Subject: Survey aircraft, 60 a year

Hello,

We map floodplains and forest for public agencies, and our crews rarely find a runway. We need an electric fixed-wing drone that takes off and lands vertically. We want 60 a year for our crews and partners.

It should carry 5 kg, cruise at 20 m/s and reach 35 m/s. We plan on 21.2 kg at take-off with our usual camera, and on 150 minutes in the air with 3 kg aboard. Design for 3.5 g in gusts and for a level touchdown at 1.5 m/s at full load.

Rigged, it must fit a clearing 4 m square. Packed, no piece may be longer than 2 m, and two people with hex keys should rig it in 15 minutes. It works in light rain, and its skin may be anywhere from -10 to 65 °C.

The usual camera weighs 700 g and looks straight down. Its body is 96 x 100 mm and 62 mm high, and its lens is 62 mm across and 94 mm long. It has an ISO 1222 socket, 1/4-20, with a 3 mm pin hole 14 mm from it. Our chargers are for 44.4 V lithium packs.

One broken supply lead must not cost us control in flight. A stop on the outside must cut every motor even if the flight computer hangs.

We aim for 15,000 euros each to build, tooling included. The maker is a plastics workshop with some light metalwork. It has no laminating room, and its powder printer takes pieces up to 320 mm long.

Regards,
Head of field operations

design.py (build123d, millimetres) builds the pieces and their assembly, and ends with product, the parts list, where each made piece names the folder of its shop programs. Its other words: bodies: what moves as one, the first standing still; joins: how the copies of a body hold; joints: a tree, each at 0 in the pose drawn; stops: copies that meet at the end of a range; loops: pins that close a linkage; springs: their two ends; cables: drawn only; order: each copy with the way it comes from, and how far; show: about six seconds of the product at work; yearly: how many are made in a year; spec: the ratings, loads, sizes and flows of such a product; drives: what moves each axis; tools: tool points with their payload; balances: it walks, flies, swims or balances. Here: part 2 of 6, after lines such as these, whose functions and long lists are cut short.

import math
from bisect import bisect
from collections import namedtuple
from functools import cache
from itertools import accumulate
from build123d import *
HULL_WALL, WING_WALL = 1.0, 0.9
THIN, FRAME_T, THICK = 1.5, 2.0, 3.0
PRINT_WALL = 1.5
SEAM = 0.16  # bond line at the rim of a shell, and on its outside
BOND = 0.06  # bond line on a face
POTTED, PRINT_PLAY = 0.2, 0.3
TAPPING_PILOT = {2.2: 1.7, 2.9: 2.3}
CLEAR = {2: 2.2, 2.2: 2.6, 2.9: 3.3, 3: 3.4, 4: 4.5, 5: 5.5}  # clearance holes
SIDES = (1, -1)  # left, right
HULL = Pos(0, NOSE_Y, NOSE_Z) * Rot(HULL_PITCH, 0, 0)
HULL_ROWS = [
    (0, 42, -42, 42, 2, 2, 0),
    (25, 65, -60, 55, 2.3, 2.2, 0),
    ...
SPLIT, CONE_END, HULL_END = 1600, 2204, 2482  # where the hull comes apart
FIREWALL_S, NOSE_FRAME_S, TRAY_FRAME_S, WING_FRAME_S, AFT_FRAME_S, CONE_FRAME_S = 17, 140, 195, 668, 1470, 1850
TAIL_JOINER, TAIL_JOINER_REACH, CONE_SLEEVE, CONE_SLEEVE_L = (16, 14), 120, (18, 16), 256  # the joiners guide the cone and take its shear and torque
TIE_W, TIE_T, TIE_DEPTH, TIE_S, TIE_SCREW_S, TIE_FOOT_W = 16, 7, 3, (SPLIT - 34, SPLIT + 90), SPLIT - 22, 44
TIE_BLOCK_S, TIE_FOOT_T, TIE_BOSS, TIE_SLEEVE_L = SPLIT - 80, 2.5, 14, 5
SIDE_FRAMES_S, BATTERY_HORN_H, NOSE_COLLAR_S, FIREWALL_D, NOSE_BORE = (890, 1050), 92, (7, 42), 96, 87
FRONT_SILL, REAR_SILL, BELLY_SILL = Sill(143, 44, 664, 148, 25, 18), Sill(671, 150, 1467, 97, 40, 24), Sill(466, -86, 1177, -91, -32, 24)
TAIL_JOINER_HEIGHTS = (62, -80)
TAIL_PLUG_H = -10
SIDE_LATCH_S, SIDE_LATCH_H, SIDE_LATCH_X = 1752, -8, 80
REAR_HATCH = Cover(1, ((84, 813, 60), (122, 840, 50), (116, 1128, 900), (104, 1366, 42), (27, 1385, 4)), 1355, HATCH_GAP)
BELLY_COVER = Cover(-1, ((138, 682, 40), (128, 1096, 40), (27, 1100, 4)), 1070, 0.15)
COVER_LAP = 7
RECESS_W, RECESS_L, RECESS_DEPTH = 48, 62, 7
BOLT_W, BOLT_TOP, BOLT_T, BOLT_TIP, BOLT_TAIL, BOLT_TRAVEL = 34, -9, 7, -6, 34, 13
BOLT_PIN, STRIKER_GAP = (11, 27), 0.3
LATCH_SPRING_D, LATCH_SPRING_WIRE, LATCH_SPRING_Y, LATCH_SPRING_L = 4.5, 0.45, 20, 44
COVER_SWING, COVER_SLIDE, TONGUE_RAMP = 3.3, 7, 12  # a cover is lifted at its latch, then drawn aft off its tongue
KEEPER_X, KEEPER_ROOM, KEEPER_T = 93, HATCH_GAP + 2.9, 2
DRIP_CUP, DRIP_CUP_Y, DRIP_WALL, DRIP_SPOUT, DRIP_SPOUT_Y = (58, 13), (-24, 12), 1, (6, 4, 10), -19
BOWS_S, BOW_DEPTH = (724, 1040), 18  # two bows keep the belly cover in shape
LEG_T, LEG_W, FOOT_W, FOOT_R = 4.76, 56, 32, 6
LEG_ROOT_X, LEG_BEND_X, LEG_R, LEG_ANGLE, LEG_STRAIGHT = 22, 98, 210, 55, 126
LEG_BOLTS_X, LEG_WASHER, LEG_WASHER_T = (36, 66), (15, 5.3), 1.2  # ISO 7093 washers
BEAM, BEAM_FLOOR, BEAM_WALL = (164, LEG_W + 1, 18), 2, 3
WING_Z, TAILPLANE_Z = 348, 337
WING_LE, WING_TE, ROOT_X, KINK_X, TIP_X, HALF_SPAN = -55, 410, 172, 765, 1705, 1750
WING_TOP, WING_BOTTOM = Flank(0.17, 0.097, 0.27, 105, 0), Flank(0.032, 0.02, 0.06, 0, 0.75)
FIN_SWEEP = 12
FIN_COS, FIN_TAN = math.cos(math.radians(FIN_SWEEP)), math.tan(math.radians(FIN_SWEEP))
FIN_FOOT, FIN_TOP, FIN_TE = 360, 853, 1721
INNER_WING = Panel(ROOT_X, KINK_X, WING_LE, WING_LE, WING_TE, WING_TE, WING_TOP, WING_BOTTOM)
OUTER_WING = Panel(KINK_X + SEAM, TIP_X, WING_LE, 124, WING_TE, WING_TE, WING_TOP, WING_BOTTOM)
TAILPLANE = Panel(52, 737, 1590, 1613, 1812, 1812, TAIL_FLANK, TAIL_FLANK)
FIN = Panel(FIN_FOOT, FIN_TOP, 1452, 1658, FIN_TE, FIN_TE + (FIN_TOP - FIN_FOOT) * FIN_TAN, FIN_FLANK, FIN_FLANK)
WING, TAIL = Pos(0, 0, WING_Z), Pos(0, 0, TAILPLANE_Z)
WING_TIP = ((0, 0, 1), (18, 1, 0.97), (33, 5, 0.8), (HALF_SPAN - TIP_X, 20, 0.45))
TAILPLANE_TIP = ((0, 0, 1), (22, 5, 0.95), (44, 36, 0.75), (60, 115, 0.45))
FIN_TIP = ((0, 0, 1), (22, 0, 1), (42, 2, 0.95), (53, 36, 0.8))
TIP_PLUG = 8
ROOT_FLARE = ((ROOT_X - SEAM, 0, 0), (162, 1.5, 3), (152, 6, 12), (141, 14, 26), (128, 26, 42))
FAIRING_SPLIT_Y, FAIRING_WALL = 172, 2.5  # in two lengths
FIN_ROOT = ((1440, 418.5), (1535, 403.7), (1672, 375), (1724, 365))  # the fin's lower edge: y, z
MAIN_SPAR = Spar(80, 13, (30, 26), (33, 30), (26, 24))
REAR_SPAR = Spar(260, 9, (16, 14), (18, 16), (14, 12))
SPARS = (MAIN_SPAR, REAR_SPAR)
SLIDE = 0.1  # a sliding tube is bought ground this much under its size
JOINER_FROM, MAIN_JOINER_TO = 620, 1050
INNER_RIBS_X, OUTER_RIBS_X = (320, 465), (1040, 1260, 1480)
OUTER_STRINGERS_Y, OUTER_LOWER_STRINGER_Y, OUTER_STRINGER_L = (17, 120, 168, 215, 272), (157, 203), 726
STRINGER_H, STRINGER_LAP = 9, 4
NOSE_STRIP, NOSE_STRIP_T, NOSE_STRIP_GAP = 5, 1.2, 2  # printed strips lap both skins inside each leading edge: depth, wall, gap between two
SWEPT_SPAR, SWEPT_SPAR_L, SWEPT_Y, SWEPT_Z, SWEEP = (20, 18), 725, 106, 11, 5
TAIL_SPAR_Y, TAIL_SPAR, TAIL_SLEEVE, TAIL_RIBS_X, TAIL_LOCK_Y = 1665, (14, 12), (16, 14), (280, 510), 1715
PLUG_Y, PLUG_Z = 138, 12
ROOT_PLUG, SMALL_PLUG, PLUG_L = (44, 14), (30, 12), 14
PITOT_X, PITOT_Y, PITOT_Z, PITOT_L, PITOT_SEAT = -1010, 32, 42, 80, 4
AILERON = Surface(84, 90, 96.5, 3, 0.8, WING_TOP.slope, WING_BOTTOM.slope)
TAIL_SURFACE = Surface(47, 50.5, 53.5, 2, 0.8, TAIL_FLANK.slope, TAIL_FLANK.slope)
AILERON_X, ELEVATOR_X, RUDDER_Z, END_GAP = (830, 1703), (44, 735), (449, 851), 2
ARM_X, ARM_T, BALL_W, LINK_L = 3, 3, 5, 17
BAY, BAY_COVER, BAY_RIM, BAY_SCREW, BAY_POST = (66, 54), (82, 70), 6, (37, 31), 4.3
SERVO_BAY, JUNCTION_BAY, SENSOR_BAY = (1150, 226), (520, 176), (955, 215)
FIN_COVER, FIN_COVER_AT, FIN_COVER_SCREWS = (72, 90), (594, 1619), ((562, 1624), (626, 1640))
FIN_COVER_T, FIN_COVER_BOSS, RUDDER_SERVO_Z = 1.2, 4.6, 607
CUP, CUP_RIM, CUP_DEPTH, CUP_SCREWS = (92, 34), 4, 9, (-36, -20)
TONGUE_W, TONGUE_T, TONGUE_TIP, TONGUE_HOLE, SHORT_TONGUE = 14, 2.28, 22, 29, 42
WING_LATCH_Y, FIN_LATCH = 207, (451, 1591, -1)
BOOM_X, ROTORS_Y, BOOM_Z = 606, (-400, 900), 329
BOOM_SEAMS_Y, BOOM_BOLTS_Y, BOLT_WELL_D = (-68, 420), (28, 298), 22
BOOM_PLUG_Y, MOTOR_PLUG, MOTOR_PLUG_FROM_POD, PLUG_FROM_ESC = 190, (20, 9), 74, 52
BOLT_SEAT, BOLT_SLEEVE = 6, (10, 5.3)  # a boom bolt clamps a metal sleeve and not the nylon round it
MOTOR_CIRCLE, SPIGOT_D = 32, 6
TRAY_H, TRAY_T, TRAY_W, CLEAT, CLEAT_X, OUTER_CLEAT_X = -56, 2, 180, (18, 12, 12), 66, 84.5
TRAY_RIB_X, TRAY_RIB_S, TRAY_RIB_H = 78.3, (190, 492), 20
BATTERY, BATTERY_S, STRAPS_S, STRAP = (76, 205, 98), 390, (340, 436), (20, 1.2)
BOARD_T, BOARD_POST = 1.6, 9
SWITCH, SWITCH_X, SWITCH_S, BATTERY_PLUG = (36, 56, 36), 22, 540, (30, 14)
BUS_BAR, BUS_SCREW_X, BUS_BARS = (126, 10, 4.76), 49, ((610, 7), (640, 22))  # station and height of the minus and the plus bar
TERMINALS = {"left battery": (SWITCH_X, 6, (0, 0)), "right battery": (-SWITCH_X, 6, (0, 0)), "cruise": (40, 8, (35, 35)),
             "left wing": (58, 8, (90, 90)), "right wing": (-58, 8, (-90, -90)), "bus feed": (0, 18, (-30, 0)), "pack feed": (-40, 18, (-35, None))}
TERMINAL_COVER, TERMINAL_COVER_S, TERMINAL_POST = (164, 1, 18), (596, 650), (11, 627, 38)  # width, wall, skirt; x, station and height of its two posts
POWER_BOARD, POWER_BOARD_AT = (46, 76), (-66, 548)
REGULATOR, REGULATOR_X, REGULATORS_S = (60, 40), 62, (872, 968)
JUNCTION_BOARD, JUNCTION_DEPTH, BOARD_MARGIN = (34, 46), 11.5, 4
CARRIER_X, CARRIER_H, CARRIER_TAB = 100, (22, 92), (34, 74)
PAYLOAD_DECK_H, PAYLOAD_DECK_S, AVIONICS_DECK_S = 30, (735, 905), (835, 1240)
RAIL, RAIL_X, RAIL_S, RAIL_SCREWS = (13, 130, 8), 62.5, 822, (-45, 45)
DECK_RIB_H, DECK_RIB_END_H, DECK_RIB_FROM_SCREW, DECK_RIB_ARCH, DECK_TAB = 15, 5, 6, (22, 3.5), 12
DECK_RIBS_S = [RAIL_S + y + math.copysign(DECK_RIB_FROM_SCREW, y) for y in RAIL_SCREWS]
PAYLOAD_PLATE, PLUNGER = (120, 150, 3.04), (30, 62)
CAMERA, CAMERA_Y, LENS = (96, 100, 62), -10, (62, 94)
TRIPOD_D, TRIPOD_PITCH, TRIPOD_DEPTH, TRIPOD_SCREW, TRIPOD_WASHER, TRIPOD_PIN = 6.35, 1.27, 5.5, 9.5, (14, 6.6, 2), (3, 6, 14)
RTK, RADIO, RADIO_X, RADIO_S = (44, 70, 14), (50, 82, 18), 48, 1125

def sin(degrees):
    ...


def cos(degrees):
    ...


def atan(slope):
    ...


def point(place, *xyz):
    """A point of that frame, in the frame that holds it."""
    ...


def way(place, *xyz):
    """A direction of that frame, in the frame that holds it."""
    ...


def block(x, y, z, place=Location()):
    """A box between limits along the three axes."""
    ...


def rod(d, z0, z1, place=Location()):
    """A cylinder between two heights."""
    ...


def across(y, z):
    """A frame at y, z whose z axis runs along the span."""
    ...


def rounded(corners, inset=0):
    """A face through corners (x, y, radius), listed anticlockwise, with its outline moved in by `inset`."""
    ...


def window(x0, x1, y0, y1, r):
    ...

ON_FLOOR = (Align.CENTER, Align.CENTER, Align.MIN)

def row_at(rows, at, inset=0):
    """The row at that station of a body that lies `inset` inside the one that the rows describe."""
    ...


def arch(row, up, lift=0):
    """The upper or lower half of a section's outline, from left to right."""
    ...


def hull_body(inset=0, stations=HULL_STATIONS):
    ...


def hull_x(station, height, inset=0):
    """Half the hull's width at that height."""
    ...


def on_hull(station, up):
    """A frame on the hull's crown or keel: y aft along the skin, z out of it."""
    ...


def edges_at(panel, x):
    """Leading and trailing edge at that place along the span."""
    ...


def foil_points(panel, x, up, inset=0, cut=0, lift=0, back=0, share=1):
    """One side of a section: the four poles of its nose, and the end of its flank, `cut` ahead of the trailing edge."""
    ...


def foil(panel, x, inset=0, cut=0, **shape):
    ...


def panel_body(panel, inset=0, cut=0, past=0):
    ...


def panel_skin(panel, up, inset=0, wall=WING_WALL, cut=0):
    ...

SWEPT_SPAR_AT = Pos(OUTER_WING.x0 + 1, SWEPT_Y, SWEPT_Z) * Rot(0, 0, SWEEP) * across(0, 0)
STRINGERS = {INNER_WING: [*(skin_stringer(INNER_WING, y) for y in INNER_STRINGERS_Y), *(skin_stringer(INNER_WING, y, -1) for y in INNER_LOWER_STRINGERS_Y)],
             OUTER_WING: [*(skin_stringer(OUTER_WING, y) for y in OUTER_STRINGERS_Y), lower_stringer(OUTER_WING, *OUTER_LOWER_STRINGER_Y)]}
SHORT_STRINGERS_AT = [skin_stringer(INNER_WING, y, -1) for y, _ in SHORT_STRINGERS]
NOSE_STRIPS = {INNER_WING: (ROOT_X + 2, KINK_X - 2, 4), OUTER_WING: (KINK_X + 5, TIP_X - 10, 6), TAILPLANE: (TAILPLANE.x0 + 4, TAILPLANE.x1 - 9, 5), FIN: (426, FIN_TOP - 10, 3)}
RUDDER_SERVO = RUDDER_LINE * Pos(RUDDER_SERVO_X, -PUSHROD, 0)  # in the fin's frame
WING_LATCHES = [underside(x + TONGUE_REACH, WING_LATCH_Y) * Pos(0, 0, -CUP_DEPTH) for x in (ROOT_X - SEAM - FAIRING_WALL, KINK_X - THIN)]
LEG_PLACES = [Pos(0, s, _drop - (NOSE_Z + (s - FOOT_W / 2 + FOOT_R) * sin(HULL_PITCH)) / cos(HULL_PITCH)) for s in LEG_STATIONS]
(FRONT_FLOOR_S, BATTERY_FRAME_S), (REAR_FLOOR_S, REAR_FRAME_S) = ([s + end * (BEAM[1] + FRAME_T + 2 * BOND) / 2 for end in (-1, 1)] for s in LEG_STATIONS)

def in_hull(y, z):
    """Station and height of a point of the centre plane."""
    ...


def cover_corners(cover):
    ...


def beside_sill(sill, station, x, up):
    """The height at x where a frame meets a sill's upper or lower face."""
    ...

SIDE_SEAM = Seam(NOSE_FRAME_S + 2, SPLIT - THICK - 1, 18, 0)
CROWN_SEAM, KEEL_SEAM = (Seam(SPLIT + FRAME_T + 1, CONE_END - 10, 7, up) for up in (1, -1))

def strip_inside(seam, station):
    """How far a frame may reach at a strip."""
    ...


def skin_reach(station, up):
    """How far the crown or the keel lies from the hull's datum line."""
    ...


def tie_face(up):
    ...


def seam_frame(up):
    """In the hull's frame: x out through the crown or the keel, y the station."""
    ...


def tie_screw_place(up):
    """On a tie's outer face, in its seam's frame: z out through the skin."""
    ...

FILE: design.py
def make_tie_block(up):
    """Its foot spreads a tie's load into the hull's skin, and two cheeks keep it from bending; its boss stands in a hole of the skin and holds the sleeve."""
    face, end, half = tie_face(up) + POTTED, SPLIT - THICK - BOND, TIE_W / 2 + 1.5
    toe, heel = ((skin_reach(s, up) - HULL_WALL - TIE_FOOT_T, s) for s in (TIE_BLOCK_S, end))
    outside = (face + 20, TIE_BLOCK_S), (face + 20, end)
    with BuildPart() as block_:
        with BuildSketch():
            Polygon(toe, *outside, heel, align=None)
        extrude(amount=TIE_FOOT_W / 2, both=True)
        with BuildSketch():
            Polygon(toe, *outside, (face, end), (face, TIE_S[0]), align=None)
        extrude(amount=half, both=True)
        with BuildSketch(*(Plane.XY.offset(side * (half + THICK / 2)) for side in SIDES)):
            Polygon(toe, *outside, (face - TIE_T, end), (face - TIE_T, TIE_S[0] - 10), align=None)
        extrude(amount=THICK / 2, both=True)
        add(seam_frame(up).inverse() * hull_body(HULL_WALL + BOND), mode=Mode.INTERSECT)
        add(block((0, face), (TIE_S[0], SPLIT), (-half, half)), mode=Mode.SUBTRACT)  # way of the tie
        add(rod(TIE_BOSS, POTTED, TIE_SLEEVE_L - POTTED, tie_screw_place(up)))
        add(rod(BOLT_SLEEVE[0] + 2 * POTTED, 0, 20, tie_screw_place(up)), mode=Mode.SUBTRACT)
    return block_.part


def make_cover_bow(station):
    face, half = frame_face(station, THICK, BOND - BELLY_COVER.gap), rounded(cover_corners(BELLY_COVER), COVER_LAP + 5) & window(0, 200, station - 1, station + 1, 0)
    with BuildPart() as bow:
        with BuildSketch():
            add(face)
            add(Pos(0, BOW_DEPTH) * face, mode=Mode.SUBTRACT)
            add(window(-half.bounding_box().max.X, half.bounding_box().max.X, -200, BELLY_SILL.h1 - 8, 0), mode=Mode.INTERSECT)
        extrude(amount=THICK / 2, both=True)
    return bow.part


def make_nose_collar():
    """Bonded in the nose over its whole length; the firewall is bonded in its seat and thrusts on its shoulder."""
    along = Rot(-90, 0, 0)
    with BuildPart() as collar:
        add(block((-90, 90), NOSE_COLLAR_S, (-90, 90)))
        add(hull_body(HULL_WALL + BOND), mode=Mode.INTERSECT)
        add(hull_body(HULL_WALL + PRINT_WALL) & block((-90, 90), (FIREWALL_S + THICK / 2 + 1, 60), (-90, 90)), mode=Mode.SUBTRACT)
        add(rod(NOSE_BORE, 0, 30, along), mode=Mode.SUBTRACT)
        add(rod(FIREWALL_D + 2 * BOND, FIREWALL_S - THICK / 2 - BOND, 30, along), mode=Mode.SUBTRACT)
    return collar.part


# ---------------------------------------------------------------- cover latches, in the frame on_hull(cover.notch)

def make_latch_housing(cover):
    """A finger recess under the skin, with a T-slot for the bolt."""
    floor = BOLT_TOP - BOLT_T - 0.3
    with BuildPart() as housing:
        with BuildSketch(Plane.XY.offset(-RECESS_DEPTH - 2)):
            add(window(-RECESS_W / 2 - 6, RECESS_W / 2 + 6, STRIKER_GAP, RECESS_L + 6, 4))
        extrude(amount=12)
        add(block((-BOLT_W / 2 - 2.3, BOLT_W / 2 + 2.3), (STRIKER_GAP, RECESS_L + 6), (floor - 3, -RECESS_DEPTH - 1)))
        add(on_hull(cover.notch, cover.up).inverse() * hull_body(HULL_WALL + BOND), mode=Mode.INTERSECT)
        with BuildSketch(Plane.XY.offset(-RECESS_DEPTH)):
            add(window(-RECESS_W / 2, RECESS_W / 2, -10, RECESS_L, 6))
        extrude(amount=12, mode=Mode.SUBTRACT)
        add(block((-BOLT_W / 2 - 0.3, BOLT_W / 2 + 0.3), (0, BOLT_TAIL + BOLT_TRAVEL + 2), (floor, BOLT_TOP + 0.3)), mode=Mode.SUBTRACT)
        add(block((-14, 14), (0, 26 + BOLT_TRAVEL), (floor, 0)), mode=Mode.SUBTRACT)  # way of the thumb pad
        add(rod(LATCH_SPRING_D + 0.8, 0, LATCH_SPRING_L, LATCH_SPRING_AT), mode=Mode.SUBTRACT)
        add(rod(3 + POTTED, floor - 4, floor + 1, Pos(*BOLT_PIN)), mode=Mode.SUBTRACT)
    return housing.part


LATCH_SPRING_AT = Pos(0, LATCH_SPRING_Y, BOLT_TOP - BOLT_T / 2) * Rot(-90, 0, 0)


def make_drip_cup():
    """Bonded under a latch housing, round the mouth of its slot and the striker."""
    (w, depth), (front, back), top = DRIP_CUP, DRIP_CUP_Y, -RECESS_DEPTH - 2 - BOND
    spout = Pos(0, DRIP_SPOUT_Y, top - depth)
    with BuildPart() as cup:
        with BuildSketch(Plane.XY.offset(top)):
            add(window(-w / 2, w / 2, front, back, 4))
        extrude(amount=-depth)
        with BuildSketch(Plane.XY.offset(top)):
            add(window(DRIP_WALL - w / 2, w / 2 - DRIP_WALL, front + DRIP_WALL, back - 3, 3))
        extrude(amount=DRIP_WALL - depth, mode=Mode.SUBTRACT)
        half = BOLT_W / 2 + 2.3 + POTTED
        add(block((-half, half), (0, back), (BOLT_TOP - BOLT_T - 3.3 - POTTED, 0)), mode=Mode.SUBTRACT)  # the housing's slide
        add(rod(DRIP_SPOUT[0], -DRIP_SPOUT[2], 0, spout))
        add(rod(DRIP_SPOUT[1], -DRIP_SPOUT[2], DRIP_WALL, spout), mode=Mode.SUBTRACT)
    return cup.part


def make_latch_bolt():
    bottom = BOLT_TOP - BOLT_T
    with BuildPart() as bolt:
        with BuildSketch(Plane.YZ):  # the closing cover pushes it back by its ramp
            Polygon((BOLT_TIP, bottom), (BOLT_TAIL, bottom), (BOLT_TAIL, BOLT_TOP), (BOLT_TIP + 5.5, BOLT_TOP), (BOLT_TIP, BOLT_TOP - 5.5), align=None)
        extrude(amount=BOLT_W / 2, both=True)
        with BuildSketch(Plane.YZ):  # thumb pad
            add(rounded([(2, BOLT_TOP - 1, 0), (25, BOLT_TOP - 1, 0), (25, -1.5, 1.5), (2, -0.5, 1.5)]))
        extrude(amount=13.6, both=True)
        add(rod(LATCH_SPRING_D + 0.5, 0, LATCH_SPRING_L, LATCH_SPRING_AT), mode=Mode.SUBTRACT)
        with BuildSketch(Plane.XY.offset(bottom)):  # the pin ends the travel both ways
            with Locations((BOLT_PIN[0], BOLT_PIN[1] - BOLT_TRAVEL / 2)):
                RectangleRounded(3.6, BOLT_TRAVEL + 3, 0.5)
        extrude(amount=5.4, mode=Mode.SUBTRACT)
    return bolt.part


def make_latch_spring():
    with BuildPart() as spring:
        Cylinder(LATCH_SPRING_D / 2, LATCH_SPRING_L, align=ON_FLOOR)
        Cylinder(LATCH_SPRING_D / 2 - LATCH_SPRING_WIRE, LATCH_SPRING_L, align=ON_FLOOR, mode=Mode.SUBTRACT)
    return spring.part


def make_striker(cover):
    """Bonded under a cover; the bolt enters its pocket, and the latch housing behind it keeps the cover on its tongue."""
    bottom = BOLT_TOP - BOLT_T
    with BuildPart() as striker:
        with BuildSketch(Plane.YZ):
            Polygon((-24, 3), (-24, -3), (-11, bottom - 2.5), (-1.2, bottom - 2.5), (0, BOLT_TOP), (0, 3), align=None)
        extrude(amount=BOLT_W / 2 + 3, both=True)
        add(on_hull(cover.notch, cover.up).inverse() * hull_body(BOND - cover.gap), mode=Mode.INTERSECT)
        add(block((-BOLT_W / 2 - 0.4, BOLT_W / 2 + 0.4), (BOLT_TIP - 1.5, 1), (bottom - POTTED, BOLT_TOP + 0.5)), mode=Mode.SUBTRACT)
    return striker.part


def tongue_place(cover):
    """On the hull, at the front edge of a cover's opening."""
    return on_hull(cover.corners[0][1] + COVER_LAP, cover.up)


def make_cover_tongue(cover):
    """Bonded under a cover; it hooks under the front edge of the opening."""
    under, reach = -HULL_WALL - PRINT_PLAY, COVER_SLIDE - 2
    tip = under - reach * math.tan(math.radians(TONGUE_RAMP))
    with BuildPart() as tongue:
        with BuildSketch(Plane.YZ):
            Polygon((-reach, tip), (-reach, tip - 2), (6, tip - 2), (26, -2.5), (26, 3), (0.5, 3), (0.5, under), align=None)
        extrude(amount=22, both=True)
        add(tongue_place(cover).inverse() * hull_body(BOND - cover.gap), mode=Mode.INTERSECT)
    return tongue.part


def make_hatch_keeper(side):
    """Stands on the hull and laps over a front corner of the rear hatch."""
    edge, corners = REAR_HATCH.corners[0][1], cover_corners(REAR_HATCH)
    with BuildPart() as keeper:
        with BuildSketch(Plane.XY.offset(120)):
            add(window(side * (KEEPER_X - 15), side * (KEEPER_X + 15), edge - 12, edge + 30, 3))
            add(rounded(corners, 3), mode=Mode.SUBTRACT)
        extrude(amount=90)
        add(hull_body(-KEEPER_ROOM - KEEPER_T), mode=Mode.INTERSECT)
        add(hull_body(-0.03), mode=Mode.SUBTRACT)
        add(hull_body(-KEEPER_ROOM) & Solid.extrude(rounded(corners, -1), (0, 0, 220)), mode=Mode.SUBTRACT)
    return keeper.part


# ================================================================ frames and decks

def frame_face(station, thickness, inset=HULL_WALL + BOND):
    """The hull's inside at a frame, drawn flat."""
    a, b = (row_at(HULL_ROWS, station + end * thickness / 2, inset) for end in (-1, 1))
    row = (0, min(a[1], b[1]), max(a[2], b[2]), min(a[3], b[3]), *row_at(HULL_ROWS, station)[4:])
    return Plane.XZ.to_local_coords(Face(Wire([arch(row, 1), arch(row, -1)])))


def between_strips(station):
    """The room that the joining strips leave a frame."""
    if station < SPLIT:
        return window(-strip_inside(SIDE_SEAM, station), strip_inside(SIDE_SEAM, station), -200, 200, 0)
    return window(-200, 200, -strip_inside(KEEL_SEAM, station), strip_inside(CROWN_SEAM, station), 0)


def carrier_slots():
    with BuildSketch() as slots:
        with Locations(*[(side * CARRIER_X, sum(CARRIER_TAB) / 2) for side in SIDES]):
            SlotOverall(CARRIER_TAB[1] - CARRIER_TAB[0] + 1, 1.8, rotation=90)
    return slots.sketch


def frame_place(station):
    return HULL * Pos(0, station, 0) * Plane.XZ.location


def mirrored(corners):
    """Corners on the left, listed upward, and their mirror images."""
    return [*corners, *((-x, y, r) for x, y, r in corners[::-1])]


def make_firewall():
    with BuildPart() as firewall:
        with BuildSketch():
            Circle(FIREWALL_D / 2)
            Circle(6, mode=Mode.SUBTRACT)  # the encoder's magnet turns in here
            with PolarLocations(MOTOR_CIRCLE / 2, 4, 45):
                Circle(CLEAR[4] / 2, mode=Mode.SUBTRACT)
            with PolarLocations(35, 5, -30, 300):
                Circle(8, mode=Mode.SUBTRACT)  # cooling air
            add(window(-10, 10, -42, -22, 4), mode=Mode.SUBTRACT)  # the motor's leads
        extrude(amount=THICK / 2, both=True)
    return firewall.part


def make_nose_frame():
    with BuildPart() as frame:
        with BuildSketch():
            add(frame_face(NOSE_FRAME_S, FRAME_T))
            add(rounded(mirrored([(90, TRAY_H + 4, 18), (88, 36, 30), (50, 70, 40)])), mode=Mode.SUBTRACT)
            add(window(-42, 42, -84, -66, 8), mode=Mode.SUBTRACT)
        extrude(amount=FRAME_T / 2, both=True)
    return frame.part


def make_tray_frame():
    """Carries the tray just ahead of the batteries."""
    with BuildPart() as frame:
        with BuildSketch():
            add(frame_face(TRAY_FRAME_S, FRAME_T))
            add(window(-200, 200, -200, TRAY_H - TRAY_T - BOND, 0), mode=Mode.INTERSECT)
            for side in SIDES:
                add(window(side * 6, side * 62, -92, -70, 10), mode=Mode.SUBTRACT)
        extrude(amount=FRAME_T / 2, both=True)
    return frame.part


def make_leg_floor(rear):
    station, leg = (FRONT_FLOOR_S, REAR_FLOOR_S)[rear], LEG_PLACES[rear].position.Z
    with BuildPart() as floor:
        with BuildSketch():
            add(frame_face(station, FRAME_T))
            add(window(-200, 200, -200, (TRAY_H - TRAY_T - BOND, leg + BEAM[2] + 14)[rear], 0), mode=Mode.INTERSECT)
            if not rear:
                add(window(-78, 78, -116, leg - 8, 10), mode=Mode.SUBTRACT)
        extrude(amount=FRAME_T / 2, both=True)
    return floor.part


def make_battery_frame():
    with BuildPart() as frame:
        with BuildSketch():
            add(frame_face(BATTERY_FRAME_S, FRAME_T))
            add(between_strips(BATTERY_FRAME_S), mode=Mode.INTERSECT)
            add(rounded(mirrored([(118, TRAY_H - TRAY_T - BOND, 24), (132, 50, 80), (127, BATTERY_HORN_H, 4), (200, BATTERY_HORN_H, 0), (200, 250, 0)])), mode=Mode.SUBTRACT)
            add(window(-76, 76, -118, -92, 12), mode=Mode.SUBTRACT)
        extrude(amount=FRAME_T / 2, both=True)
    return frame.part


def make_wing_frame():
    with BuildPart() as frame:
        with BuildSketch():
            add(frame_face(WING_FRAME_S, FRAME_T))
            add(between_strips(WING_FRAME_S), mode=Mode.INTERSECT)
            add(carrier_slots(), mode=Mode.SUBTRACT)
            step = [(x, beside_sill(BELLY_SILL, WING_FRAME_S, x, 1), 2) for x in (180, 108)] + [(108, -200, 2), (180, -200, 2)]  # it rests on the belly sills
            add(rounded(step), mode=Mode.SUBTRACT)
            add(rounded([(-x, h, r) for x, h, r in step[::-1]]), mode=Mode.SUBTRACT)
            add(rounded(mirrored([(88, TRAY_H + 6, 14), (88, 150, 30), (40, 174, 50)])), mode=Mode.SUBTRACT)
            add(rounded(mirrored([(55, -121, 30), (96, -80, 6)])), mode=Mode.SUBTRACT)
            for side in SIDES:
                add(window(side * 110, side * 134, -52, 26, 11), mode=Mode.SUBTRACT)  # cable ways
        extrude(amount=FRAME_T / 2, both=True)
    return frame.part


def make_rear_frame():
    with BuildPart() as frame:
        with BuildSketch():
            add(frame_face(REAR_FRAME_S, FRAME_T))
            add(between_strips(REAR_FRAME_S), mode=Mode.INTERSECT)
            horn = [(x, beside_sill(REAR_SILL, REAR_FRAME_S, x, -1), 0) for x in (200, 96)]
            add(rounded(mirrored([(200, -200, 0), *horn, (88, CARRIER_H[1], 4)])), mode=Mode.INTERSECT)
            add(carrier_slots(), mode=Mode.SUBTRACT)
            add(rounded(mirrored([(98, -88, 26), (116, -10, 30), (86, 20, 20), (86, 72, 14)])), mode=Mode.SUBTRACT)
        extrude(amount=FRAME_T / 2, both=True)
    return frame.part


def make_side_frame(station):
    """Ties the hull's side and its two sills to a spar carrier."""
    inner, foot = CARRIER_X + THIN / 2 + BOND, hull_x(station, BELLY_SILL.h1) - 20
    aft = Plane.XZ.offset(-station - FRAME_T / 2)
    inside = aft.to_local_coords(section(hull_body(HULL_WALL + BOND), aft))
    with BuildPart() as frame:
        with BuildSketch():
            add(inside)
            add(between_strips(station), mode=Mode.INTERSECT)
            add(rounded([*((x, beside_sill(BELLY_SILL, station, x, 1), 0) for x in (foot, 170)), *((x, beside_sill(REAR_SILL, station, x, -1), 0) for x in (170, inner)),
                         (inner, CARRIER_H[0], 0), (foot + 8, -15, 40)]), mode=Mode.INTERSECT)
            add(window(inner + 10, inner + 28, CARRIER_H[0] + 4, CARRIER_H[1] - 22, 8), mode=Mode.SUBTRACT)
        extrude(amount=FRAME_T / 2, both=True)
    return frame.part


def make_spine_frame(station, thickness=FRAME_T, plug=False):
    """A ring with a spine for the tail joiners; the two at the split also hold the plug and pass the latch tongues and the ties."""
    _, half, bottom, top, *_ = row_at(HULL_ROWS, station)
    outer = SIDE_LATCH_X - 9 if plug else half - 17
    with BuildPart() as frame:
        with BuildSketch():
            add(frame_face(station, thickness))
            if not plug:
                add(between_strips(station), mode=Mode.INTERSECT)
            with Locations(*[(0, h) for h in TAIL_JOINER_HEIGHTS]):
                Circle((TAIL_JOINER[0] if station < SPLIT else CONE_SLEEVE[0] + SLIDE) / 2, mode=Mode.SUBTRACT)
            half_window = [(21, bottom + 16, 8), (outer - 14, bottom + 32, 30), (outer, -30, 60), (outer, 30, 60), (outer - 14, top - 30, 25), (21, top - 16, 8)]
            add(rounded(half_window), mode=Mode.SUBTRACT)
            add(rounded([(-x, h, r) for x, h, r in half_window[::-1]]), mode=Mode.SUBTRACT)
            with Locations((0, TAIL_PLUG_H)):
                RectangleRounded(SMALL_PLUG[0] + 0.12, SMALL_PLUG[1] + 0.12, 3, mode=Mode.SUBTRACT)
            if plug:
                with Locations(*[(side * (SIDE_LATCH_X + BOND + TONGUE_T / 2), SIDE_LATCH_H) for side in SIDES]):
                    SlotOverall(TONGUE_W + 3, 2.6, rotation=90, mode=Mode.SUBTRACT)
                for up in (1, -1):
                    add(window(-TIE_W / 2 - 1.5, TIE_W / 2 + 1.5, *sorted((up * (tie_face(up) - TIE_T - 1), up * 200)), 2), mode=Mode.SUBTRACT)
        extrude(amount=thickness / 2, both=True)
    return frame.part


JOINT_FRAME_S, CONE_FRONT_S = SPLIT - THICK / 2, SPLIT + SEAM + FRAME_T / 2


def make_spar_carrier():
    """Takes the wing's lift from the cross sleeves to the frames; its tabs stand in two of them."""
    (low, high), s0, s1 = CARRIER_H, WING_FRAME_S + FRAME_T / 2 + BOND, REAR_FRAME_S - FRAME_T / 2 - BOND
    with BuildPart() as carrier:
        with BuildSketch():
            add(window(s0, s1, low, high, 0))
            add(window(s0 - FRAME_T, s1 + FRAME_T, *CARRIER_TAB, 0))
            with Locations(*[(s, h + 1.8 * up) for s in (s0, s1) for h, up in zip(CARRIER_TAB, (-1, 1))]):
                Circle(1.8, mode=Mode.SUBTRACT)  # corner reliefs
            for spar in SPARS:
                with Locations(in_hull(spar.y, WING_Z + spar.z)):
                    Circle(spar.sleeve[0] / 2 + 0.05, mode=Mode.SUBTRACT)
            for front, back in ((684, 738), (805, 880), (985, 1040), (1062, 1136), (1150, 1222)):
                add(window(front, back, low + 14, high - 14, 14), mode=Mode.SUBTRACT)
            with Locations(*[(s, PAYLOAD_DECK_H - THICK / 2) for s in DECK_RIBS_S]):
                SlotOverall(DECK_TAB + 2, THICK + 2 * POTTED, mode=Mode.SUBTRACT)
        extrude(amount=THIN / 2, both=True)
    return carrier.part


def make_payload_deck():
    half, relief = CARRIER_X - THIN / 2 - BOND, 1.8
    with BuildPart() as deck:
        with BuildSketch():
            add(window(-half, half, *PAYLOAD_DECK_S, 0))
            with Locations(*[(0, s) for s in DECK_RIBS_S]):
                Rectangle(2 * CARRIER_X + THIN, DECK_TAB)
                with GridLocations(2 * half, DECK_TAB + 2 * relief, 2, 2):
                    Circle(relief, mode=Mode.SUBTRACT)  # corner reliefs
            add(window(-18, 18, PAYLOAD_DECK_S[0] + 22, PAYLOAD_DECK_S[1] + 30, 12), mode=Mode.SUBTRACT)  # way of the camera screw
            for side in SIDES:
                add(window(side * 26, side * 50, PAYLOAD_DECK_S[0] + 22, RAIL_S + 40, 10), mode=Mode.SUBTRACT)
                add(window(side * 76, side * 92, RAIL_S - 30, RAIL_S + 30, 7), mode=Mode.SUBTRACT)
            with Locations(*[(side * (RAIL_X + 2), RAIL_S + y) for side in SIDES for y in RAIL_SCREWS]):
                Circle(CLEAR[3] / 2, mode=Mode.SUBTRACT)
            with Locations((PLUNGER[0], RAIL_S + PLUNGER[1])):
                Circle(1.6, mode=Mode.SUBTRACT)
        extrude(amount=-THICK)
    return deck.part


def make_payload_deck_rib():
    """Stands across the deck; the camera screw's head passes under its arch. Drawn flat."""
    half, (span, rise) = CARRIER_X - THIN, DECK_RIB_ARCH
    with BuildPart() as rib:
        with BuildSketch():
            add(rounded(mirrored([(half, 0, 0), (half, DECK_RIB_END_H, 2), (RAIL_X, DECK_RIB_H, 30)])))
            add(window(-span / 2, span / 2, -2 * rise, rise, rise), mode=Mode.SUBTRACT)
        extrude(amount=THICK / 2, both=True)
    return rib.part


def make_avionics_deck():
    half = CARRIER_X + THIN / 2
    with BuildPart() as deck:
        with BuildSketch():
            add(window(-half, half, *AVIONICS_DECK_S, 4))
            with Locations(*[(side * REGULATOR_X, s) for side in SIDES for s in REGULATORS_S]):
                RectangleRounded(24, 44, 6, mode=Mode.SUBTRACT)
            with Locations(*[(side * REGULATOR_X, sum(REGULATORS_S) / 2) for side in SIDES]):
                RectangleRounded(52, 24, 10, mode=Mode.SUBTRACT)
            for front, back in ((1012, 1074), (1176, 1228)):
                add(window(-88, 88, front, back, 14), mode=Mode.SUBTRACT)
            for front, back in ((847, 882), (RADIO_S - 38, RADIO_S + 38)):
                add(window(-18, 18, front, back, 10), mode=Mode.SUBTRACT)
            with Locations(*[(side * RADIO_X, RADIO_S) for side in SIDES]):
                RectangleRounded(22, 46, 8, mode=Mode.SUBTRACT)
        extrude(amount=THIN)
    return deck.part


CLEATS = [(side * x, s + aft * (FRAME_T / 2 + BOND + CLEAT[1] / 2))
          for x, s, aft in ((CLEAT_X, NOSE_FRAME_S, 1), (OUTER_CLEAT_X, TRAY_FRAME_S, -1), (OUTER_CLEAT_X, FRONT_FLOOR_S, -1), (OUTER_CLEAT_X, BATTERY_FRAME_S, 1),
                            (CLEAT_X, WING_FRAME_S, -1)) for side in SIDES]
CHOCKS = [Pos(side * CLEAT_X, BATTERY_S + end * (BATTERY[1] + CLEAT[1] + 1) / 2) for end in (-1, 1) for side in SIDES]
STRAP_X = TRAY_RIB_X + THICK / 2 + 0.05


def make_battery_tray():
    with BuildPart() as tray:
        with BuildSketch():
            add(window(-TRAY_W / 2, TRAY_W / 2, NOSE_FRAME_S + 1.5, WING_FRAME_S - 1.5, 6))
            with Locations(*CLEATS):
                Circle(CLEAR[2.9] / 2, mode=Mode.SUBTRACT)
            with Locations(*[(side * (STRAP_X + 1.6), s) for s in STRAPS_S for side in SIDES]):
                SlotOverall(STRAP[0] + 6, 3.4, rotation=90, mode=Mode.SUBTRACT)
            with Locations((0, BATTERY_S - 45)), GridLocations(70, 72, 2, 4):
                RectangleRounded(50, 56, 10, mode=Mode.SUBTRACT)
            add(window(50, 80, SWITCH_S + 12, SWITCH_S + 56, 10), mode=Mode.SUBTRACT)
            with Locations(POWER_BOARD_AT):
                RectangleRounded(26, 56, 8, mode=Mode.SUBTRACT)
        extrude(amount=-TRAY_T)
    return tray.part


def make_tray_rib():
    """Stands on the tray beside a pack. Drawn flat."""
    front, back = TRAY_RIB_S
    with BuildPart() as rib:
        with BuildSketch():
            add(rounded([(front, 0, 0), (back, 0, 0), (back, TRAY_RIB_H, 10), (front + 90, TRAY_RIB_H, 100), (front, TRAY_RIB_H / 2, 4)]))
        extrude(amount=THICK / 2, both=True)
    return rib.part


def make_tray_cleat():
    with BuildPart() as cleat:
        Box(*CLEAT, align=(Align.CENTER, Align.CENTER, Align.MAX))
        Hole(TAPPING_PILOT[2.9] / 2)
    return cleat.part


def make_battery_chock():
    """Stops a pack sliding on the tray."""
    with BuildPart() as chock:
        Box(*CLEAT, align=ON_FLOOR)
        chamfer(edges().group_by(Axis.Z)[-1], 3)
    return chock.part


def board_holes(size):
    return [(x * (size[0] / 2 - BOARD_MARGIN), y * (size[1] / 2 - BOARD_MARGIN)) for x in (-1, 1) for y in (-1, 1)]


def make_board_carrier(size):
    with BuildPart() as carrier:
        with BuildSketch():
            RectangleRounded(*size, BOARD_MARGIN)
            RectangleRounded(size[0] - 16, size[1] - 16, 3, mode=Mode.SUBTRACT)
        extrude(amount=THICK)
        with Locations(*board_holes(size)):
            Cylinder(3.3, BOARD_POST, align=ON_FLOOR)
            Hole(TAPPING_PILOT[2.9] / 2, 2 * BOARD_POST)
    return carrier.part


def make_board(size):
    with BuildPart() as board:
        with BuildSketch():
            RectangleRounded(*size, 2)
            with Locations(*board_holes(size)):
                Circle(1.35 if size == JUNCTION_BOARD else 1.6, mode=Mode.SUBTRACT)
        extrude(amount=BOARD_T)
    return board.part


def make_bus_bar():
    with BuildPart() as bar:
        with BuildSketch():
            RectangleRounded(*BUS_BAR[:2], 2)
            with Locations(*[(x, 0) for x, *_ in TERMINALS.values()]):
                Circle(2.5, mode=Mode.SUBTRACT)  # M5
            with Locations(*[(side * BUS_SCREW_X, 0) for side in SIDES]):
                Circle(CLEAR[2.9] / 2, mode=Mode.SUBTRACT)
        extrude(amount=BUS_BAR[2])
    return bar.part

def make_bus_bar_stand():
    """Holds the bars at two heights, with a wall between them and two posts for their cover."""
    (front, _), (back, high) = BUS_BARS
    half = BUS_SCREW_X + 5
    with BuildPart() as stand:
        with BuildSketch():
            add(window(-half, half, front - 7, back + 7, 4))
            add(window(10 - half, half - 10, front + 1, back - 16, 4), mode=Mode.SUBTRACT)
        extrude(amount=PRINT_WALL)
        add(block((-half, half), (back - 10, back - 10 + PRINT_WALL), (0, high)))
        for s, h in BUS_BARS:
            for side in SIDES:
                add(block((side * BUS_SCREW_X - 4, side * BUS_SCREW_X + 4), (s - 9 if s == back else s - 6, s + 6), (0, h)))
                add(rod(TAPPING_PILOT[2.9], h - 7, h, Pos(side * BUS_SCREW_X, s)), mode=Mode.SUBTRACT)
        x, s, h = TERMINAL_POST
        with Locations(*[(side * x, s) for side in SIDES]):
            Cylinder(3.3, h, align=ON_FLOOR)
        with Locations(*[(side * x, s, h) for side in SIDES]):
            Hole(TAPPING_PILOT[2.9] / 2, 11)
    return stand.part


def make_terminal_cover():
    """Keeps drips and dropped tools off both bars and their lugs; its underside is z = 0."""
    (w, wall, skirt), (front, back), (x, s, _) = TERMINAL_COVER, TERMINAL_COVER_S, TERMINAL_POST
    with BuildPart() as cover:
        with BuildSketch(Plane.YZ):
            Polygon((front, -2), (front + wall, -2), (front + wall, 0), (back - wall, 0), (back - wall, -skirt), (back, -skirt), (back, wall), (front, wall), align=None)
        extrude(amount=w / 2, both=True)
        with Locations(*[(side * x, s) for side in SIDES]):
            Hole(CLEAR[2.9] / 2)
    return cover.part


def make_payload_rail():
    """Under the deck; the payload plate slides in its rebate."""
    w, length, high = RAIL
    with BuildPart() as rail:
        Box(w, length, high, align=(Align.CENTER, Align.CENTER, Align.MAX))
        add(block((-w, PAYLOAD_PLATE[0] / 2 + 0.2 - RAIL_X), (-length, length), (-PAYLOAD_PLATE[2] - 0.2, 0)), mode=Mode.SUBTRACT)
        with Locations(*[(2, y) for y in RAIL_SCREWS]):
            Hole(1.5)  # M3
    return rail.part


def make_payload_plate():
    w, length, t = PAYLOAD_PLATE
    with BuildPart() as plate:
        with BuildSketch():
            RectangleRounded(w, length, 6)
            with Locations((0, CAMERA_Y)):
                Circle(TRIPOD_D / 2 + 0.325, mode=Mode.SUBTRACT)
                with GridLocations(60, 58, 2, 2):
                    RectangleRounded(36, 44, 8, mode=Mode.SUBTRACT)
            with Locations((0, CAMERA_Y + TRIPOD_PIN[2])):
                Circle((TRIPOD_PIN[0] + 0.1) / 2, mode=Mode.SUBTRACT)
            with Locations(PLUNGER):
                Circle(3, mode=Mode.SUBTRACT)  # M6 x 0.75
        extrude(amount=t)
    return plate.part


# ================================================================ legs

LEG_KNEE = (LEG_BEND_X + LEG_R * sin(LEG_ANGLE), -LEG_T / 2 - LEG_R * (1 - cos(LEG_ANGLE)))
LEG_SHIN = Pos(LEG_KNEE[0], 0, LEG_KNEE[1]) * Rot(0, LEG_ANGLE, 0)  # x down the straight part
LEG_TAPER, LEG_ROOT_W, LEG_FULL_X = 250, 24, 70


def make_leg():
    middle = -LEG_T / 2
    with BuildPart() as leg:
        with BuildLine(Plane.XZ) as path:
            Line((LEG_ROOT_X, middle), (LEG_BEND_X, middle))
            RadiusArc((LEG_BEND_X, middle), LEG_KNEE, LEG_R)
            PolarLine(LEG_KNEE, LEG_STRAIGHT, -LEG_ANGLE)
        with BuildSketch(Plane.YZ.offset(LEG_ROOT_X)):
            with Locations((0, middle)):
                Rectangle(LEG_W, LEG_T)
        sweep(path=path.line)
        for side in SIDES:  # it tapers to the foot
            with BuildSketch(Plane(LEG_SHIN)):
                Polygon((LEG_STRAIGHT - LEG_TAPER, side * LEG_W / 2), (LEG_STRAIGHT, side * FOOT_W / 2), (LEG_STRAIGHT + 1, side * LEG_W), align=None)
            extrude(amount=80, both=True, mode=Mode.SUBTRACT)
            with BuildSketch():  # and to its root
                Polygon((LEG_FULL_X, side * LEG_W / 2), (LEG_ROOT_X, side * LEG_ROOT_W / 2), (LEG_ROOT_X - 1, side * LEG_W), align=None)
            extrude(amount=LEG_T + 1, both=True, mode=Mode.SUBTRACT)
        fillet(edges().filter_by(Axis((0, 0, 0), way(LEG_SHIN, 0, 0, 1))).sort_by(Axis.Z)[:2], FOOT_R)
        with Locations(*[(x, 0) for x in LEG_BOLTS_X]):
            Hole(CLEAR[5] / 2)
    return leg.part


def make_leg_beam():
    """Takes the legs' bending across the belly; a rib ties each boss to both walls."""
    length, w, high = BEAM
    bolts = [(side * x, 0) for side in SIDES for x in LEG_BOLTS_X]
    with BuildPart() as beam:
        Box(length, w, high, align=ON_FLOOR)
        with BuildSketch(Plane.XY.offset(high)):
            Rectangle(2 * LEG_BOLTS_X[1], w - 2 * BEAM_WALL)
            with Locations(*[(side * (LEG_BOLTS_X[1] + 20), 0) for side in SIDES]):
                Rectangle(40, w - 2 * BEAM_WALL)
            with Locations(*bolts):
                Circle(5, mode=Mode.SUBTRACT)
                Rectangle(BEAM_WALL, w, mode=Mode.SUBTRACT)
            fillet(vertices().filter_by(lambda v: abs(v.Y) > w / 4), 4.5)
            fillet(vertices().filter_by(lambda v: 1 < abs(v.Y) < 6), 4.5)
        extrude(amount=BEAM_FLOOR - high, mode=Mode.SUBTRACT)
        with BuildSketch():
            RectangleRounded(40, 32, 8)
        extrude(amount=BEAM_FLOOR, mode=Mode.SUBTRACT)
        with Locations(*bolts):
            Hole(2.5)  # M5
    return beam.part


# ================================================================ skins of wing, tailplane and fin

def bay_screws():
    return [(x * BAY_SCREW[0], y * BAY_SCREW[1]) for x in (-1, 1) for y in (-1, 1)]


def wing_openings(panel, up, side):
    """What is routed out of a wing skin, drawn for the left side."""
    with BuildSketch() as openings:
        if panel is OUTER_WING:
            add(window(AILERON_X[0] - END_GAP, TIP_X + 10, WING_TE - AILERON.cove, WING_TE + 10, 3.5))
            if up > 0 and side < 0:
                with Locations((-PITOT_X, PITOT_Y + 13)):
                    SlotOverall(12, 7, rotation=90)  # pitot and static hoses
            if up < 0 and side < 0:
                with Locations(SENSOR_BAY):
                    RectangleRounded(BAY_COVER[0] + 1, BAY_COVER[1] + 1, 6.5)
        elif up > 0:
            with Locations(*[(BOOM_X, y) for y in BOOM_BOLTS_Y]):
                Circle(BOLT_WELL_D / 2)
        else:
            with Locations(*[(BOOM_X, y) for y in BOOM_BOLTS_Y]):
                RectangleRounded(38, 13, 3.5)  # boom clamps
            with Locations((BOOM_X, BOOM_PLUG_Y)):
                RectangleRounded(ROOT_PLUG[1] + 3, ROOT_PLUG[0] + 3, 4)  # boom plug
        if up < 0:
            outer = panel is OUTER_WING
            with Locations((JUNCTION_BAY, SERVO_BAY)[outer]):
                RectangleRounded(BAY_COVER[0] + 1, BAY_COVER[1] + 1, 6.5)
            with Locations((WING_LATCHES[outer].position.X, WING_LATCH_Y)):
                RectangleRounded(*CUP, 4)
    return openings.sketch


def make_wing_skin(panel, up, side):
    with BuildPart() as skin:
        add(panel_skin(panel, up))
        extrude(wing_openings(panel, up, side), amount=60, both=True, mode=Mode.SUBTRACT)
        if side < 0:
            mirror(about=Plane.YZ, mode=Mode.REPLACE)
    return skin.part


def make_tailplane_skin(up):
    """The section is symmetric, so the left upper skin is also the right lower one."""
    with BuildPart() as skin:
        add(panel_skin(TAILPLANE, up, cut=TAIL_SURFACE.cove))
    return skin.part


def fin_root_z(y):
    (y0, z0), (y1, z1) = next(span for span in zip(FIN_ROOT, FIN_ROOT[1:]) if y <= span[1][0])
    return z0 + (z1 - z0) * (y - y0) / (y1 - y0)


def fin_openings(up):
    """What is routed off a fin skin; x is the height. up: -1 the left skin, 1 the right."""
    def te(z, ahead=0.05):
        return edges_at(FIN, z)[1] - ahead

    cove, step, top, heel = TAIL_SURFACE.cove / FIN_COS, RUDDER_Z[0] - END_GAP, FIN_TOP + 8, FIN_ROOT[-1][1]
    with BuildSketch() as openings:
        add(rounded([(FIN_FOOT - 10, FIN_ROOT[0][0], 4), *((z, y, 4) for y, z in FIN_ROOT[:-1]), (heel, te(heel), 0), (step, te(step), 0),
                     (step, te(step, cove), 3.5), (top, te(top, cove), 4), (top, te(top, -10), 4), (FIN_FOOT - 10, te(top, -10), 4)]))
        if up < 0:
            with Locations(FIN_LATCH[:2]):
                RectangleRounded(*CUP, 4)
            with Locations(FIN_COVER_AT):
                RectangleRounded(FIN_COVER[0] - 18, FIN_COVER[1] - 16, 4)
            with Locations(*FIN_COVER_SCREWS):
                Circle(FIN_COVER_BOSS / 2 + 0.2)
        else:
            arm = point(RUDDER_SERVO, ARM_X + ARM_T / 2, 0, 0)
            with Locations((arm.X, arm.Y)):
                SlotOverall(28, 7, rotation=90 + FIN_SWEEP)
    return openings.sketch


def make_fin_skin(up):
    with BuildPart() as skin:
        add(panel_skin(FIN, up))
        extrude(fin_openings(up), amount=30, both=True, mode=Mode.SUBTRACT)
    return skin.part


def make_tip(panel, rows, surface, spar=None):
    """A hollow tip with a plug that is bonded between the skins. spar: y, z and size of the tube that slides in it."""
    x, wall = panel.x1 + SEAM, 1.1
    inner = [(rows[0][0] + PRINT_WALL, *rows[0][1:]), *rows[1:-1], [(a + b) / 2 for a, b in zip(*rows[-2:])]]
    cut = (surface.web + THIN) / FIN_COS + 1
    le, te = edges_at(panel, x)
    with BuildPart() as tip:
        add(Solid.make_loft([foil(panel, x + out, back=back, share=share) for out, back, share in rows]))
        split(bisect_by=Plane.YZ.offset(panel.x1 + rows[-1][0]), keep=Keep.BOTTOM)
        add(Solid.make_loft([foil(panel, x + out, WING_WALL + BOND, cut) for out in (-TIP_PLUG, 1)], ruled=True))
        add(Solid.make_loft([foil(panel, x + out, WING_WALL + PRINT_WALL, cut + 2) for out in (-TIP_PLUG - 1, 0)], ruled=True), mode=Mode.SUBTRACT)
        add(Solid.make_loft([foil(panel, x + out, wall, 40, back=back + out / 8, share=share) for out, back, share in inner]), mode=Mode.SUBTRACT)
        if spar:
            add(rod(spar[2] + 2 * PRINT_PLAY, x - TIP_PLUG, x + 13, across(*spar[:2])), mode=Mode.SUBTRACT)
        for share in (0.2, 0.58) if panel is not TAILPLANE else (0.45, 0.58):  # for the light's lead and the powder
            add(rod(5, x - 1, x + 3, across(le + share * (te - le), 7 * (panel is OUTER_WING))), mode=Mode.SUBTRACT)
    return tip.part


WING_LIGHT_AT = across(246, 3) * Pos(0, 0, HALF_SPAN + BOND)
FIN_LIGHT_AT = across(1778, 0) * Pos(0, 0, FIN_TOP + FIN_TIP[-1][0] + BOND)


def make_wing_tip(side):
    with BuildPart() as tip:
        add(make_tip(OUTER_WING, WING_TIP, AILERON, (REAR_SPAR.y, REAR_SPAR.z, REAR_SPAR.joiner[0] - SLIDE)))
        add(rod(4, -8, 0, WING_LIGHT_AT), mode=Mode.SUBTRACT)
        if side < 0:
            mirror(about=Plane.YZ, mode=Mode.REPLACE)
    return tip.part


def make_tailplane_tip():
    return make_tip(TAILPLANE, TAILPLANE_TIP, TAIL_SURFACE, (TAIL_SPAR_Y, 0, TAIL_SPAR[0] - SLIDE))


def make_fin_tip():
    with BuildPart() as tip:
        add(make_tip(FIN, FIN_TIP, TAIL_SURFACE))
        add(rod(4, -8, 0, FIN_LIGHT_AT), mode=Mode.SUBTRACT)
    return tip.part


def make_root_fairing(side, rear):
    """Blends the wing into the hull, and holds a cross sleeve and the wing's socket or latch tongue."""
    spar, face = SPARS[rear], ROOT_X - SEAM
    rooms = [(face - FAIRING_WALL, 0, 0), *ROOT_FLARE[1:-1], (ROOT_FLARE[-1][0] - 1, *ROOT_FLARE[-1][1:])]
    with BuildPart() as fairing:
        add(Solid.make_loft([foil(INNER_WING, x, -grow, -aft) for x, grow, aft in ROOT_FLARE]))
        add(Solid.make_loft([foil(INNER_WING, x, FAIRING_WALL - grow, 19 - 1.3 * aft) for x, grow, aft in rooms]), mode=Mode.SUBTRACT)
        add(block((0, 200), (FAIRING_SPLIT_Y + SEAM / 2, 600) if rear else (-200, FAIRING_SPLIT_Y - SEAM / 2), (-90, 90)), mode=Mode.INTERSECT)
        add(rod(spar.sleeve[0] + 4.4, 135, face - 1, across(spar.y, spar.z)))
        add(rod(spar.sleeve[0] + 2 * POTTED, 120, 180, across(spar.y, spar.z)), mode=Mode.SUBTRACT)
        add(WING.inverse() * HULL * hull_body(-SEAM), mode=Mode.SUBTRACT)
        if rear:
            add(tongue_slot(WING_LATCHES[0]), mode=Mode.SUBTRACT)
        else:
            with BuildSketch(Plane(across(PLUG_Y, PLUG_Z)).offset(face - 4)):
                RectangleRounded(ROOT_PLUG[0] + 2 * POTTED, ROOT_PLUG[1] + 2 * POTTED, 3)
            extrude(amount=5, mode=Mode.SUBTRACT)
        if side < 0:
            mirror(about=Plane.YZ, mode=Mode.REPLACE)
    return fairing.part


def make_pitot_mast():
    """In the frame of the left wing, mirrored to the right one."""
    with BuildPart() as mast:
        for z, y, length, w in ((8, PITOT_Y + 8, 50, 17), (26, PITOT_Y + 7, 44, 14), (PITOT_Z, PITOT_Y + 4, 32, 9)):
            with BuildSketch(Plane.XY.offset(z)), Locations((-PITOT_X, y)):
                Ellipse(w / 2, length / 2)
        loft()
        along = Pos(-PITOT_X, PITOT_Y, PITOT_Z) * Rot(-90, 0, 0)
        add(rod(10, -16, 22, along))
        add(rod(6 + 2 * POTTED, -17, PITOT_SEAT, along), mode=Mode.SUBTRACT)
        add(block((-2.2, 2.2), (PITOT_SEAT - 1, 18.5), (0, PITOT_Z + 3), Pos(-PITOT_X, PITOT_Y)), mode=Mode.SUBTRACT)  # way of the hoses
        add(panel_body(OUTER_WING, -SEAM), mode=Mode.SUBTRACT)
        mirror(about=Plane.YZ, mode=Mode.REPLACE)
    return mast.part


# ================================================================ inside wing, tailplane and fin

def rib_face(panel, x, cut, t=THIN):
    """A rib's outline drawn flat: x is the chord."""
    return Plane.YZ.offset(x + t / 2).to_local_coords(Face(foil(panel, x + t / 2, WING_WALL + BOND, cut)))


def rib_window(face, y0, y1, web=5):
    """A lightening hole between two places on the chord."""
    (a0, a1), (b0, b1) = ((box.min.Y + web, box.max.Y - web) for box in ((face & window(y - 0.1, y + 0.1, -99, 99, 0)).bounding_box() for y in (y0, y1)))
    ra, rb = min(6, 0.4 * (a1 - a0)), min(6, 0.4 * (b1 - b0))
    return rounded([(y0, a0, ra), (y1, b0, rb), (y1, b1, rb), (y0, a1, ra)])


def nose_cut(panel, x):
    """What a rib gives up to the nose strip."""
    return window(-100, edges_at(panel, x + THIN)[0] + (WING_WALL + NOSE_STRIP + 0.3) / cos(le_sweep(panel)), -50, 50, 0)


def le_sweep(panel):
    return atan((panel.le1 - panel.le0) / (panel.x1 - panel.x0))


def nose_strip_profile(panel):
    """Square to the leading edge, from the panel's smallest section: x aft, y the thickness."""
    le = edges_at(panel, panel.x1)[0]

    def nose(inset):
        top, bottom = ([((p.Y - le) * cos(le_sweep(panel)), p.Z) for p in foil_points(panel, panel.x1, up, inset)[:4]] for up in (1, -1))
        return Face(Wire([Edge.make_bezier(*bottom), Edge.make_line(bottom[-1], top[-1]), Edge.make_bezier(*top[::-1])]))

    with BuildSketch() as profile:
        add(nose(WING_WALL + BOND))
        add(nose(WING_WALL + BOND + NOSE_STRIP_T), mode=Mode.SUBTRACT)
        add(window(0, WING_WALL + NOSE_STRIP, -40, 40, 0), mode=Mode.INTERSECT)
    return profile.sketch


def make_nose_strip(panel):
    start, end, count = NOSE_STRIPS[panel]
    length = round((end - start) / count / cos(le_sweep(panel))) - NOSE_STRIP_GAP
    with BuildPart() as strip:
        extrude(Plane.YZ * nose_strip_profile(panel), amount=length / 2, both=True)
    return strip.part


def make_stringer(panel, end=KINK_X - THIN - BOND):
    """The inner ones are halved over two ribs, which they so space."""
    ends = (THIN + BOND, end - ROOT_X) if panel is INNER_WING else (THICK + 1, THICK + 1 + OUTER_STRINGER_L)
    with BuildPart() as stringer:
        with BuildSketch():
            add(window(*ends, -STRINGER_H, 0, 0))
            if panel is INNER_WING:
                with Locations(*[(x - ROOT_X, -STRINGER_H) for x in INNER_RIBS_X]):
                    SlotOverall(2 * STRINGER_LAP + 1.4, 1.8, rotation=90, mode=Mode.SUBTRACT)
        extrude(amount=THIN / 2, both=True)
    return stringer.part


def stringer_marks(panel, x):
    """Where each stringer meets the skin at a rib: a frame in the rib's plane whose x runs into the wing."""
    marks = []
    for place in STRINGERS[panel] + SHORT_STRINGERS_AT * (panel is INNER_WING):
        at, out = point(place, (x - place.position.X) / way(place, 1, 0, 0).X, 0, 0), way(place, 0, 1, 0)
        marks.append(Pos(at.Y, at.Z) * Rot(0, 0, math.degrees(math.atan2(-out.Z, -out.Y))))
    return marks


def make_wing_rib(panel, x, plug=None, t=THIN):
    """plug: the size of the connector that a rib at a joint holds; such a rib also passes the latch tongue."""
    outer, le = panel is OUTER_WING, edges_at(panel, x)[0]
    face = rib_face(panel, x, AILERON.web + THIN + BOND if x > AILERON_X[0] else 28, t)
    front_tube, swept = x < MAIN_JOINER_TO, SWEPT_Y + (x - SWEPT_SPAR_AT.position.X) * sin(SWEEP) / cos(SWEEP)
    gaps = [(le + 22, MAIN_SPAR.y - 24)] * (le < 0) + [(le + 24, swept - 19)] * (not front_tube)
    gaps += [(swept + 19 if outer else MAIN_SPAR.y + 24, REAR_SPAR.y - 18)] * (not plug)
    gaps += [(REAR_SPAR.y + 18, WING_TE - 85)] * (x < AILERON_X[0])
    marks = [] if plug else stringer_marks(panel, x)
    for y in (point(mark, STRINGER_H / 2, 0, 0).X for mark in marks):  # a post stays under each stringer
        gaps = [(a, b) for y0, y1 in gaps for a, b in ((y0, min(y1, y - 6)), (max(y0, y + 6), y1)) if b - a > 15]
    with BuildPart() as rib:
        with BuildSketch():
            add(face)
            for spar in SPARS[not front_tube:]:
                with Locations((spar.y, spar.z)):
                    Circle((spar.joiner if outer else spar.tube)[0] / 2, mode=Mode.SUBTRACT)
            if outer:
                with Locations((swept, SWEPT_Z)):
                    Circle(SWEPT_SPAR[0] / 2 + 0.2, mode=Mode.SUBTRACT)
            for gap in gaps:
                add(rib_window(face, *gap), mode=Mode.SUBTRACT)
            if marks:
                add(nose_cut(panel, x), mode=Mode.SUBTRACT)
                with Locations(*marks):
                    SlotOverall(*((2 * STRINGER_H + 2.4, 2.2) if outer else (2 * (STRINGER_H - STRINGER_LAP) + 1.4, 1.8)), mode=Mode.SUBTRACT)
            if plug:
                with Locations((PLUG_Y, PLUG_Z)):
                    RectangleRounded(plug[0] + 0.12, plug[1] + 0.12, 3, mode=Mode.SUBTRACT)
                tongue = point(WING_LATCHES[0], 0, 0, BOND + TONGUE_T / 2)
                with Locations((tongue.Y, tongue.Z)):
                    SlotOverall(TONGUE_W + 3, 2.6, rotation=atan(WING_BOTTOM.slope), mode=Mode.SUBTRACT)
        extrude(amount=t / 2, both=True)
    return rib.part
